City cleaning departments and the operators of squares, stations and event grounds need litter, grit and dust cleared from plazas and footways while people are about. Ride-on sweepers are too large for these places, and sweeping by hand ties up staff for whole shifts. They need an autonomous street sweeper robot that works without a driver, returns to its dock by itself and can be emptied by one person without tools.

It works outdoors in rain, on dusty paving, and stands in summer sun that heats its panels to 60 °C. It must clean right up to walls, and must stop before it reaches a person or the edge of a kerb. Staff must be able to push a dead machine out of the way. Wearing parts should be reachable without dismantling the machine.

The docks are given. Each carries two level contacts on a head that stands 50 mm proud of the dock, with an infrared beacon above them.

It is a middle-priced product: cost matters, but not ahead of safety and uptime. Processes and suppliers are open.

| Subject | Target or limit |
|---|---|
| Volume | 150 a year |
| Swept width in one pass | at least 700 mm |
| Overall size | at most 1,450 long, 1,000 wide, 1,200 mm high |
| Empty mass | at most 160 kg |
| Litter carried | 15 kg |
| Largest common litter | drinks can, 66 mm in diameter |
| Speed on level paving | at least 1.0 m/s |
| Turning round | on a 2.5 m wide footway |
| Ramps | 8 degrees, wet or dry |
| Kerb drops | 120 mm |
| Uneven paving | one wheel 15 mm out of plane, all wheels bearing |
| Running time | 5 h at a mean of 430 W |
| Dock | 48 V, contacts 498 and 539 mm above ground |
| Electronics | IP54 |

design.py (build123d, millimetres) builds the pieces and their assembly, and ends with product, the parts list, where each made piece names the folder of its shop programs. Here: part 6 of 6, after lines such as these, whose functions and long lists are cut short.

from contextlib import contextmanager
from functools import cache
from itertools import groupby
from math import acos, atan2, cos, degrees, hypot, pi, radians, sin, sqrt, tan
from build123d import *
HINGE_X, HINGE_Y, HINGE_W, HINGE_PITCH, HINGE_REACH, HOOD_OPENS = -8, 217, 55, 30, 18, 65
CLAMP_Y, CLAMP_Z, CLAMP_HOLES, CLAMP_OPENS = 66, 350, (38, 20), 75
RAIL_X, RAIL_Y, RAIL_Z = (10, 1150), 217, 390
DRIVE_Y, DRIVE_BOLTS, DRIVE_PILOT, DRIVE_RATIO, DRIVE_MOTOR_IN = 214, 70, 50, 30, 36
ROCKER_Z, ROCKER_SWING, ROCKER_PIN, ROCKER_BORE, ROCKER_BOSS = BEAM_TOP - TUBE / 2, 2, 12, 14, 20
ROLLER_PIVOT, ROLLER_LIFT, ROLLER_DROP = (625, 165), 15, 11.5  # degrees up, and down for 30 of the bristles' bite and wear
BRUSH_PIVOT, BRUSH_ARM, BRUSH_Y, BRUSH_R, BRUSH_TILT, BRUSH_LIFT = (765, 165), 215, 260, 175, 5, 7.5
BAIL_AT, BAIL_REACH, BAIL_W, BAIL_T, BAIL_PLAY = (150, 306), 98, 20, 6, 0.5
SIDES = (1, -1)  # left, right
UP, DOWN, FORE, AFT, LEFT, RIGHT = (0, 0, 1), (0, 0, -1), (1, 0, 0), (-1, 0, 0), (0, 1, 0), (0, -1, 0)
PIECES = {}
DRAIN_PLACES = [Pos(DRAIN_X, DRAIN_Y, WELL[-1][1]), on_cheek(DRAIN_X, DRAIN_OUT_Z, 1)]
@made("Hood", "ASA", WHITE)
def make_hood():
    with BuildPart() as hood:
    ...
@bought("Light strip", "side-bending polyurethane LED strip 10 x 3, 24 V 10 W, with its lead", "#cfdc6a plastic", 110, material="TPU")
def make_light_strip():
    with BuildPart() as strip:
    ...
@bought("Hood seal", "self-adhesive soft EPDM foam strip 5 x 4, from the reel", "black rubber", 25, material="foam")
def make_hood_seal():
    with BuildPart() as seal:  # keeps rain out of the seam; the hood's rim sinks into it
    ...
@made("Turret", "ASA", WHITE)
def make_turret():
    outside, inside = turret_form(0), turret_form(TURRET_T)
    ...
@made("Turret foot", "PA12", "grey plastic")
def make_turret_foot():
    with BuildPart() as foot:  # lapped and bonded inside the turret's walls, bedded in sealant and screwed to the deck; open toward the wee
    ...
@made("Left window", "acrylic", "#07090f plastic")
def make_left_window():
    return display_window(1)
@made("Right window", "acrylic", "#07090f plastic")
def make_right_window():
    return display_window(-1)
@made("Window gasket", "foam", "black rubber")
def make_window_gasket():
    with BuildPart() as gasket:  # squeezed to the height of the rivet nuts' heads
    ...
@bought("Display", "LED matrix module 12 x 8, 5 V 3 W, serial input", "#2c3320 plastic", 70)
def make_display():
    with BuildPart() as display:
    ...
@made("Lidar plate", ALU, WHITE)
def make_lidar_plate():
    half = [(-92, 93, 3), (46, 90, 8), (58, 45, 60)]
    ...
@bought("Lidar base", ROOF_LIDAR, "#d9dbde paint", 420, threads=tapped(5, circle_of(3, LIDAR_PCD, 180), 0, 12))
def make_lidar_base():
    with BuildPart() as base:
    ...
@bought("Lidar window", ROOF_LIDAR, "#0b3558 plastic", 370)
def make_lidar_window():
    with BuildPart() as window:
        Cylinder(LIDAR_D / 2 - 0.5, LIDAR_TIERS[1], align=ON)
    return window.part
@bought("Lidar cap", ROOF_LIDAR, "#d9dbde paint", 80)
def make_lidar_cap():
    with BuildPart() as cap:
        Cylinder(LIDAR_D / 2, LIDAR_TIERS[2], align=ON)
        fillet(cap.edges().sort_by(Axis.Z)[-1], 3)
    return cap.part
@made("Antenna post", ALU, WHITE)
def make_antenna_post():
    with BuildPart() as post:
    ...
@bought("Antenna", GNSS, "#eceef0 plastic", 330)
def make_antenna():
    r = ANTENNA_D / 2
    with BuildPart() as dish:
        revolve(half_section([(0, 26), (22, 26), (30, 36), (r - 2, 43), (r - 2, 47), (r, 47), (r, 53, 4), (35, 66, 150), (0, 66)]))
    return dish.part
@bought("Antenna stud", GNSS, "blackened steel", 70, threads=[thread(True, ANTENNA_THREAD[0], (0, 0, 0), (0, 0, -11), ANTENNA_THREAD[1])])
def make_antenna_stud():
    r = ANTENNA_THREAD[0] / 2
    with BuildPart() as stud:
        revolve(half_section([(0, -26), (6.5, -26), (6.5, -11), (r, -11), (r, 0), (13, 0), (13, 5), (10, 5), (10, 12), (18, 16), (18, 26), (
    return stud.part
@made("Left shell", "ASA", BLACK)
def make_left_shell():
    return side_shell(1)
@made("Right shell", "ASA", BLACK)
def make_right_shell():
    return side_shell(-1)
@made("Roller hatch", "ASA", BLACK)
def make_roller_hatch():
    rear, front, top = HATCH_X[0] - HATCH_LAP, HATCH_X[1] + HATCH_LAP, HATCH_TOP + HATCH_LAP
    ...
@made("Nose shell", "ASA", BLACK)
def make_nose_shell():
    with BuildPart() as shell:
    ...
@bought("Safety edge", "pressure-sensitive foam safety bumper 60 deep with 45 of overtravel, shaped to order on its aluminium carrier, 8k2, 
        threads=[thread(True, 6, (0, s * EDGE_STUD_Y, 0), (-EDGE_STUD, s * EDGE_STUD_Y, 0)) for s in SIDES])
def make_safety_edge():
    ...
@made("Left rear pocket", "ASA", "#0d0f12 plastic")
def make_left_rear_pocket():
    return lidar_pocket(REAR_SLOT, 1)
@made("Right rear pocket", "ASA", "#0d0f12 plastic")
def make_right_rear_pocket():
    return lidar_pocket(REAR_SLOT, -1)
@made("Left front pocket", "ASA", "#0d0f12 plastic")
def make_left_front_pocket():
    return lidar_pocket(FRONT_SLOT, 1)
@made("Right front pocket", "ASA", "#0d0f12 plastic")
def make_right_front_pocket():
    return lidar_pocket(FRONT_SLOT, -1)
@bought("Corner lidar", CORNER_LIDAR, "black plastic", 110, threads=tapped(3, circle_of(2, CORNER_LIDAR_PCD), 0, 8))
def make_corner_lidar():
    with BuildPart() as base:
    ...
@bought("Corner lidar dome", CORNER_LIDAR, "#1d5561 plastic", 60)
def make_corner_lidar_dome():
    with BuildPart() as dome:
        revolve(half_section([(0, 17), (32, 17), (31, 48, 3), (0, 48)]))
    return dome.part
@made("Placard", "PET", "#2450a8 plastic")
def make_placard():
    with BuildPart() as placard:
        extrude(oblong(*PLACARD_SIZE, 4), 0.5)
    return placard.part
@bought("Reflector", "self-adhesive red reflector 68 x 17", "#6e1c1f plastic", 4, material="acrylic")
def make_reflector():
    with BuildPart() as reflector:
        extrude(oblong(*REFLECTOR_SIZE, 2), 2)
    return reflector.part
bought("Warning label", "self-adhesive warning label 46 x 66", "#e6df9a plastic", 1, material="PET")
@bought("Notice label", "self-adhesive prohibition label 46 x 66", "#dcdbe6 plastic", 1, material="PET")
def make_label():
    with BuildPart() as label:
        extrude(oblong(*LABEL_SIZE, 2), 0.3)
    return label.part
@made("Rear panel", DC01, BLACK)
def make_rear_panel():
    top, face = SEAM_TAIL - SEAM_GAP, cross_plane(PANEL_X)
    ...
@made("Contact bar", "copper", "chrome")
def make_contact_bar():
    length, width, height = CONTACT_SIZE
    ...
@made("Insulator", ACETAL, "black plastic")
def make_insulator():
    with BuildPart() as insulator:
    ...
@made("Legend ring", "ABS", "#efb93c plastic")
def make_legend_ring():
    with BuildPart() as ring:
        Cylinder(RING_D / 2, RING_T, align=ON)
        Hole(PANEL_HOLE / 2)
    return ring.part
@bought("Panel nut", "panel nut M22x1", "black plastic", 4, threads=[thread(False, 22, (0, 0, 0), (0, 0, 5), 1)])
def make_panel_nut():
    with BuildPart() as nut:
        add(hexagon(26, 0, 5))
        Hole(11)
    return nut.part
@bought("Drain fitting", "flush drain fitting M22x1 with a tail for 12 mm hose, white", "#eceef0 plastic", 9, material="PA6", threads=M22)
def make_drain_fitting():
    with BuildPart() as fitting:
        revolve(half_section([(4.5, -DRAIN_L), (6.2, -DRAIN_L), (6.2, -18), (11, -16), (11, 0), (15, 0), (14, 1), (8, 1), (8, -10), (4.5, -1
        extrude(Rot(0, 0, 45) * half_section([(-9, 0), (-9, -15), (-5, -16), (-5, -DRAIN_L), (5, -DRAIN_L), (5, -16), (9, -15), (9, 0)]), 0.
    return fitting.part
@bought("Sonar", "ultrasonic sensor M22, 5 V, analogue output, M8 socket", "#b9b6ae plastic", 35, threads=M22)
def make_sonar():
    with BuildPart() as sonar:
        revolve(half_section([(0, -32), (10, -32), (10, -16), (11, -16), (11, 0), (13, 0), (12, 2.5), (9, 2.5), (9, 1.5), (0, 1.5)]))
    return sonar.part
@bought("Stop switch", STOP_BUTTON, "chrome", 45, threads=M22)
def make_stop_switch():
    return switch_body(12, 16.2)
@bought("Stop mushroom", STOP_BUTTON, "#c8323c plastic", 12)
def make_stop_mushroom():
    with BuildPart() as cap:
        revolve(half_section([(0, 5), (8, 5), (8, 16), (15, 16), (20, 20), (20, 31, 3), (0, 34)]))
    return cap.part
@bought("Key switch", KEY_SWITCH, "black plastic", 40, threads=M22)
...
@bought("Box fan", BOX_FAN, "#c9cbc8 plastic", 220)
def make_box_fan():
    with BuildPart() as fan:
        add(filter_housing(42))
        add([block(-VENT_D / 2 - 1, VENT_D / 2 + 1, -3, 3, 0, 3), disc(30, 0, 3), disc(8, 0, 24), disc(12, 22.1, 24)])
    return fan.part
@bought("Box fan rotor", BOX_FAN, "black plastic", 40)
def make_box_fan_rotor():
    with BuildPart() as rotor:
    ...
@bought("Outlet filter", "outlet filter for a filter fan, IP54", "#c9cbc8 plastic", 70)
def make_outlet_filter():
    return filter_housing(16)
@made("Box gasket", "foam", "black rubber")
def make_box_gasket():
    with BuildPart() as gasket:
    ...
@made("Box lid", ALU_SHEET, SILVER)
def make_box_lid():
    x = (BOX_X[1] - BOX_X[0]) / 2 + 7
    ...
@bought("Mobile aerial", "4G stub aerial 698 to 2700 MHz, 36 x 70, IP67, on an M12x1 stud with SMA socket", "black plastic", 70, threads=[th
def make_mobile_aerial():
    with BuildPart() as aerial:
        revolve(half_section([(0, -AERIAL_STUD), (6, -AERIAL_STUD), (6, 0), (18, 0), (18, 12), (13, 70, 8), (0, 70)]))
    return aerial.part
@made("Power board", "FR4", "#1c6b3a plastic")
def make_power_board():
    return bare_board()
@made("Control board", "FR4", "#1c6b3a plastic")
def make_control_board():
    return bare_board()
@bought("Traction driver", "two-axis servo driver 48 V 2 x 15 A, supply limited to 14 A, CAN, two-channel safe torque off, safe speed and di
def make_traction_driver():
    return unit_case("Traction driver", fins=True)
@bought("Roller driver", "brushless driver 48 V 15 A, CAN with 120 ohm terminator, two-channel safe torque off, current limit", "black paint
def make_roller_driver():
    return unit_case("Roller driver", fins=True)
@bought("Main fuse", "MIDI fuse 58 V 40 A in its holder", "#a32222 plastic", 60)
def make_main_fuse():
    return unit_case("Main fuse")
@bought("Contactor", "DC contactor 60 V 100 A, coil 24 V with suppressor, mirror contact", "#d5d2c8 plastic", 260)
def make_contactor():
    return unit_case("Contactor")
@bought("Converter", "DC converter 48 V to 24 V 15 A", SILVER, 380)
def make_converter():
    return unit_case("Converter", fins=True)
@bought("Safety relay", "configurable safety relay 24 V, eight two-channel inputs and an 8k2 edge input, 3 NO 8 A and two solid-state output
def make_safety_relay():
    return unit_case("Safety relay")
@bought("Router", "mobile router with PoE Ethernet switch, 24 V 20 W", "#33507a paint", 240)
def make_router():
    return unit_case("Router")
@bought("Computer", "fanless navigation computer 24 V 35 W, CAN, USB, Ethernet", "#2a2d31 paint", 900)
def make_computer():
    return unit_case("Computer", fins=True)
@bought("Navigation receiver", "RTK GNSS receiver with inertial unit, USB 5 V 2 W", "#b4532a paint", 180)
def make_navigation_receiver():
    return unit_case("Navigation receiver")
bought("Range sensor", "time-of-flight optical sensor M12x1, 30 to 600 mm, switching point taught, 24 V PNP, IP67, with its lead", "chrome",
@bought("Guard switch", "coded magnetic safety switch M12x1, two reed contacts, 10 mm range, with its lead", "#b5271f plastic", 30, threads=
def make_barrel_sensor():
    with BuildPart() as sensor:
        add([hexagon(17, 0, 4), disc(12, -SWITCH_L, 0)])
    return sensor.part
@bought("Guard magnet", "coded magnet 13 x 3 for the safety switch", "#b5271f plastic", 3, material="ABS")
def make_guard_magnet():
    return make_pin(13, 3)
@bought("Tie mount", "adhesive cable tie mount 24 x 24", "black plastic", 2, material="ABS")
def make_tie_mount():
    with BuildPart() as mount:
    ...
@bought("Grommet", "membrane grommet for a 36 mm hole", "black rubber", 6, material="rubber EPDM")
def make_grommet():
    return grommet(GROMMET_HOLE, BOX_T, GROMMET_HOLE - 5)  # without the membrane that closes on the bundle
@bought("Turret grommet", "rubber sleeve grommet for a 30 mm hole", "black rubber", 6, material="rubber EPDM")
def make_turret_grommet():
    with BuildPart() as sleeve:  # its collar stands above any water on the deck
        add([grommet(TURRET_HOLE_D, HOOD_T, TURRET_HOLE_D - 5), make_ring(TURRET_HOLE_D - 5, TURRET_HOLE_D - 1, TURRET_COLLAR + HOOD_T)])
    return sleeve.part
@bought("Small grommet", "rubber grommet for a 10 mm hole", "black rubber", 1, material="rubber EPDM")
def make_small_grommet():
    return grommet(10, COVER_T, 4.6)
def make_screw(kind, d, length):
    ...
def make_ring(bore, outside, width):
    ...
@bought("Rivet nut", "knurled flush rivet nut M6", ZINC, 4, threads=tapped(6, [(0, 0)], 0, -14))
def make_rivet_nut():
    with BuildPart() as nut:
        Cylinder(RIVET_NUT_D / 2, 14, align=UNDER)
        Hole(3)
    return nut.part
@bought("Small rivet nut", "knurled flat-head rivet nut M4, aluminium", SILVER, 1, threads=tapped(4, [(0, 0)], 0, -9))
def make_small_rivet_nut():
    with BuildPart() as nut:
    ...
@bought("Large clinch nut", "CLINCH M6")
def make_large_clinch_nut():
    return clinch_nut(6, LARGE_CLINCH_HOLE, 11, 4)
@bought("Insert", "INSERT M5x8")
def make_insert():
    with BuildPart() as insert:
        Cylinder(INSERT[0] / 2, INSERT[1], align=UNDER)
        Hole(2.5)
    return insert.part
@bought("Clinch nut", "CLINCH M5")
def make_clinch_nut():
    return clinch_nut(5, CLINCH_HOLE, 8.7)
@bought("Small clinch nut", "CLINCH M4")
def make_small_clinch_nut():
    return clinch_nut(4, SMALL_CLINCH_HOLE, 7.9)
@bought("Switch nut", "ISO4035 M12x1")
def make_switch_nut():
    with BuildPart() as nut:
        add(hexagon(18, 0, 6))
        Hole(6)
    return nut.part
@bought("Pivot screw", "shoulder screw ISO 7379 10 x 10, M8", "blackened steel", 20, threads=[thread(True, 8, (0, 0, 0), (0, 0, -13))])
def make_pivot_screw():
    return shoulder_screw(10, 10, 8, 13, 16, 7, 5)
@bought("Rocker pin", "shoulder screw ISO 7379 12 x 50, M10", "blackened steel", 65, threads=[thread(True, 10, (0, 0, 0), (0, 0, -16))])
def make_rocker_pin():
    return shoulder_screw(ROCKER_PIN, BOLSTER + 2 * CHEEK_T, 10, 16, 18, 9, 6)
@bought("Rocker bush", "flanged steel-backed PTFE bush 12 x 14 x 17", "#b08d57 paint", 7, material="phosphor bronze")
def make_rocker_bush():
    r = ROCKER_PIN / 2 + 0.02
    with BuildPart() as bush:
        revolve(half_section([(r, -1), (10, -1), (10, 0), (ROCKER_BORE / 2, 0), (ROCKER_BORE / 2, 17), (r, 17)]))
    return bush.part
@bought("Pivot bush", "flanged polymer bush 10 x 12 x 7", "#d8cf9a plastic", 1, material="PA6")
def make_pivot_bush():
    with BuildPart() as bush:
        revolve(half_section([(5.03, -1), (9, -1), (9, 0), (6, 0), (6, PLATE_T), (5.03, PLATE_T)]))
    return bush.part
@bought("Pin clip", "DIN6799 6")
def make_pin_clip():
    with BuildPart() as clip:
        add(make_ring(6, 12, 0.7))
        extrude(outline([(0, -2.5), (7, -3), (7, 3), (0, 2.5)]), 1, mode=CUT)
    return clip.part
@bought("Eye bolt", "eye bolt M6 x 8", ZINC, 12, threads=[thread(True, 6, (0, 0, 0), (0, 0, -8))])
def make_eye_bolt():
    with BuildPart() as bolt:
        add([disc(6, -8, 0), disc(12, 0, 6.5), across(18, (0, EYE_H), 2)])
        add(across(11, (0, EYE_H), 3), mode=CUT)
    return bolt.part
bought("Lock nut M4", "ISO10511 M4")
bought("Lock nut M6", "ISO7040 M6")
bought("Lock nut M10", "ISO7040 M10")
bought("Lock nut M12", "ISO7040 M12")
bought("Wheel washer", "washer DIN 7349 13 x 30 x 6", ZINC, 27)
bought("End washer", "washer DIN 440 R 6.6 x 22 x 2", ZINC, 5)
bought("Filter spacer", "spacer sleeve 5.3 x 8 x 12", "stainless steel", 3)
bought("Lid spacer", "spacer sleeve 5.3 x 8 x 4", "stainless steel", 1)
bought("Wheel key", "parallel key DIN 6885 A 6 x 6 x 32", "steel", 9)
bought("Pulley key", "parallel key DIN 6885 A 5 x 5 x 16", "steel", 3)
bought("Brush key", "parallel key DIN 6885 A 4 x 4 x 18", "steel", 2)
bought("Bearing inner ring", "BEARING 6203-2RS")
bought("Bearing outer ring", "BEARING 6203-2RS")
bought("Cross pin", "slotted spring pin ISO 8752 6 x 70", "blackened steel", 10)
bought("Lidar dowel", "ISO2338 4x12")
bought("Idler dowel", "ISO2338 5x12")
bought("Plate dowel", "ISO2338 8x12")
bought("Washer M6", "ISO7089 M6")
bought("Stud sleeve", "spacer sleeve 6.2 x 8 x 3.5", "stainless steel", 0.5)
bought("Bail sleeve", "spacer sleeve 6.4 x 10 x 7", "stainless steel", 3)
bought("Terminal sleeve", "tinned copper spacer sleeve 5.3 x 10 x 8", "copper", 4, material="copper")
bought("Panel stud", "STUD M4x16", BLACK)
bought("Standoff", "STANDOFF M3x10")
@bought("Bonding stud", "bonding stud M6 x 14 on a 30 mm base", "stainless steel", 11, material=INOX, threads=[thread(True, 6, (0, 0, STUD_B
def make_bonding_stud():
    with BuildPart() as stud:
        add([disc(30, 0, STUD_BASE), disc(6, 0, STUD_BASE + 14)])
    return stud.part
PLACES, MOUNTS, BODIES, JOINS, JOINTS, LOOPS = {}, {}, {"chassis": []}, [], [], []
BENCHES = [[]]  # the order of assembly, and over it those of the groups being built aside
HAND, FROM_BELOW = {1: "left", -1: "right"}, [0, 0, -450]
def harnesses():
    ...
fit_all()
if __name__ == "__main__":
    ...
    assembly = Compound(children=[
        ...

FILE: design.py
        *[at * make_lock_spindle() for at in PLACES["Lock spindle"]],  # Lock spindle
        *[at * make_hinge() for at in PLACES["Hinge"]],  # Hinge
        *[at * make_hinge_leaf() for at in PLACES["Hinge leaf"]],  # Hinge leaf
        *[at * make_screw("Sunk", 5, 18) for at in PLACES["Sunk screw M5x18"]],  # Sunk screw M5x18
        *[at * make_lock_hook() for at in PLACES["Lock hook"]],  # Lock hook
        *[at * make_bin() for at in PLACES["Bin"]],  # Bin
        *[at * make_bin_side() for at in PLACES["Bin side"]],  # Bin side
        *[at * make_bin_face() for at in PLACES["Bin face"]],  # Bin face
        *[at * make_bin_seal() for at in PLACES["Bin seal"]],  # Bin seal
        *[at * make_bin_ledge() for at in PLACES["Bin ledge"]],  # Bin ledge
        *[at * make_bail() for at in PLACES["Bail"]],  # Bail
        *[at * make_ring(6.4, 10, BAIL_T + 2 * BAIL_PLAY) for at in PLACES["Bail sleeve"]],  # Bail sleeve
        *[at * make_screw("Button", 6, 20) for at in PLACES["Button screw M6x20"]],  # Button screw M6x20
        *[at * make_clamp_base() for at in PLACES["Clamp base"]],  # Clamp base
        *[at * make_clamp_lever() for at in PLACES["Clamp lever"]],  # Clamp lever
        *[at * make_clamp_grip() for at in PLACES["Clamp grip"]],  # Clamp grip
        *[at * make_clamp_hook() for at in PLACES["Clamp hook"]],  # Clamp hook
        *[at * make_screw("Button", 4, 6) for at in PLACES["Button screw M4x6"]],  # Button screw M4x6
    ])

    product = {
        "name": "Autonomous street sweeper",
        "yearly": 150,
        "pieces": PIECES,
        "bodies": BODIES,
        "joins": JOINS,
        "joints": JOINTS,
        "loops": LOOPS,
        "stops": [{"joint": "hood", "at": 0, "between": ["Locator bracket-1", "Locating cone-1"]}, {"joint": "hood", "at": HOOD_OPENS, "between": ["Strut tube-1", "Strut rod-1"]},
                  *({"joint": "rocker", "at": s * ROCKER_SWING, "between": ["Caster beam-1", f"Pivot plate-{k}"]} for k, s in enumerate(SIDES, 1))],
        "couples": [
            *({"follows": f"{hand} rotor", "drive": f"{hand} wheel", "ratio": DRIVE_RATIO * s, "between": [f"Drive rotor-{k}", f"Drive shaft-{k}"], "unit": True} for k, (s, hand) in enumerate(HAND.items(), 1)),
            {"follows": "roller rotor", "drive": "roller", "between": ["Motor pulley-1", "Roller pulley-1"], "belt": "Belt-1"},
        ],
        # A hand swings each hook off its keeper
        "followers": [{"joint": f"{hand} hook", "between": [f"Clamp hook-{k}", f"Keeper-{k}"], "pushed": True} for k, hand in enumerate(HAND.values(), 1)],
        "springs": [{"copy": f"Brush spring-{k}", "from": ["brush frame", SPRING_FOOT + Vector(0, s * RAIL_Y, 0)], "to": ["chassis", SPRING_HEAD + Vector(0, s * RAIL_Y, 0)]} for k, s in enumerate(SIDES, 1)],
        "rolls": {"along": FORE, "wheels": [[f"{hand} {wheel}", f"{piece}-{k}"] for wheel, piece in (("wheel", "Tyre"), ("caster wheel", "Caster wheel")) for k, hand in enumerate(HAND.values(), 1)]},
        "drives": [
            *({"joint": f"{hand} wheel", "by": [f"Drive motor-{k}", f"Drive rotor-{k}"], "rated": 25, "peak": 45, "speed": 600, "brake": True} for k, hand in enumerate(HAND.values(), 1)),
            *({"joint": f"{hand} brush", "by": [f"{hand.title()} brush motor-1", f"Brush shaft-{k}"], "rated": 2.8, "peak": 3.5, "speed": 600} for k, hand in enumerate(HAND.values(), 1)),
            {"joint": "roller", "by": ["Roller motor-1", "Roller rotor-1"], "rated": 6, "peak": 12, "speed": 2570},
            {"joint": "roller lift", "by": ["Actuator-1", "Actuator rod-1"], "rated": 30, "peak": 30, "speed": 6, "brake": True},
            {"joint": "brush lift", "by": ["Actuator-2", "Actuator rod-2"], "rated": 50, "peak": 50, "speed": 5, "brake": True},
            {"joint": "fan", "by": ["Blower-1", "Impeller-1"], "rated": 0.15, "peak": 0.3, "speed": 36000},
            {"joint": "box fan", "by": ["Box fan-1", "Box fan rotor-1"], "rated": 0.006, "peak": 0.01, "speed": 24000},
        ],
        "harnesses": harnesses(),
        "order": BENCHES[0],
        "carries": [{"on": ["Bin-1"], "newtons": 150}],
        # IP54 holds for the electronics box and the bought units; the body is open underneath
        "spec": {"grams": 141000, "volts": 48, "watts": 430, "ip": 54, "run_hours": 5,
                 "flows": [{"of": "water", "bar": 0.01, "bore": 3, **{mouth: list((at * Pos(3, -3, -3)).position) for mouth, at in zip(("in", "out"), DRAIN_PLACES)}}]},

        "show": [
            {"move": {"roller lift": ROLLER_LIFT, "brush lift": BRUSH_LIFT}, "seconds": 0.7},
            {"move": {"roller lift": 0, "brush lift": 0}, "seconds": 0.7},
            {"move": {"roll": 900, "left brush": 1440, "right brush": 1440, "roller": 5760, "fan": 7200, "box fan": 7200}, "seconds": 2.5, "steady": True},
            {"move": {"hood lock": 90, "left clamp": CLAMP_OPENS, "right clamp": CLAMP_OPENS}, "seconds": 0.5},
            {"move": {"hood": HOOD_OPENS, "bin": 220}, "seconds": 1.6},
        ],
    }
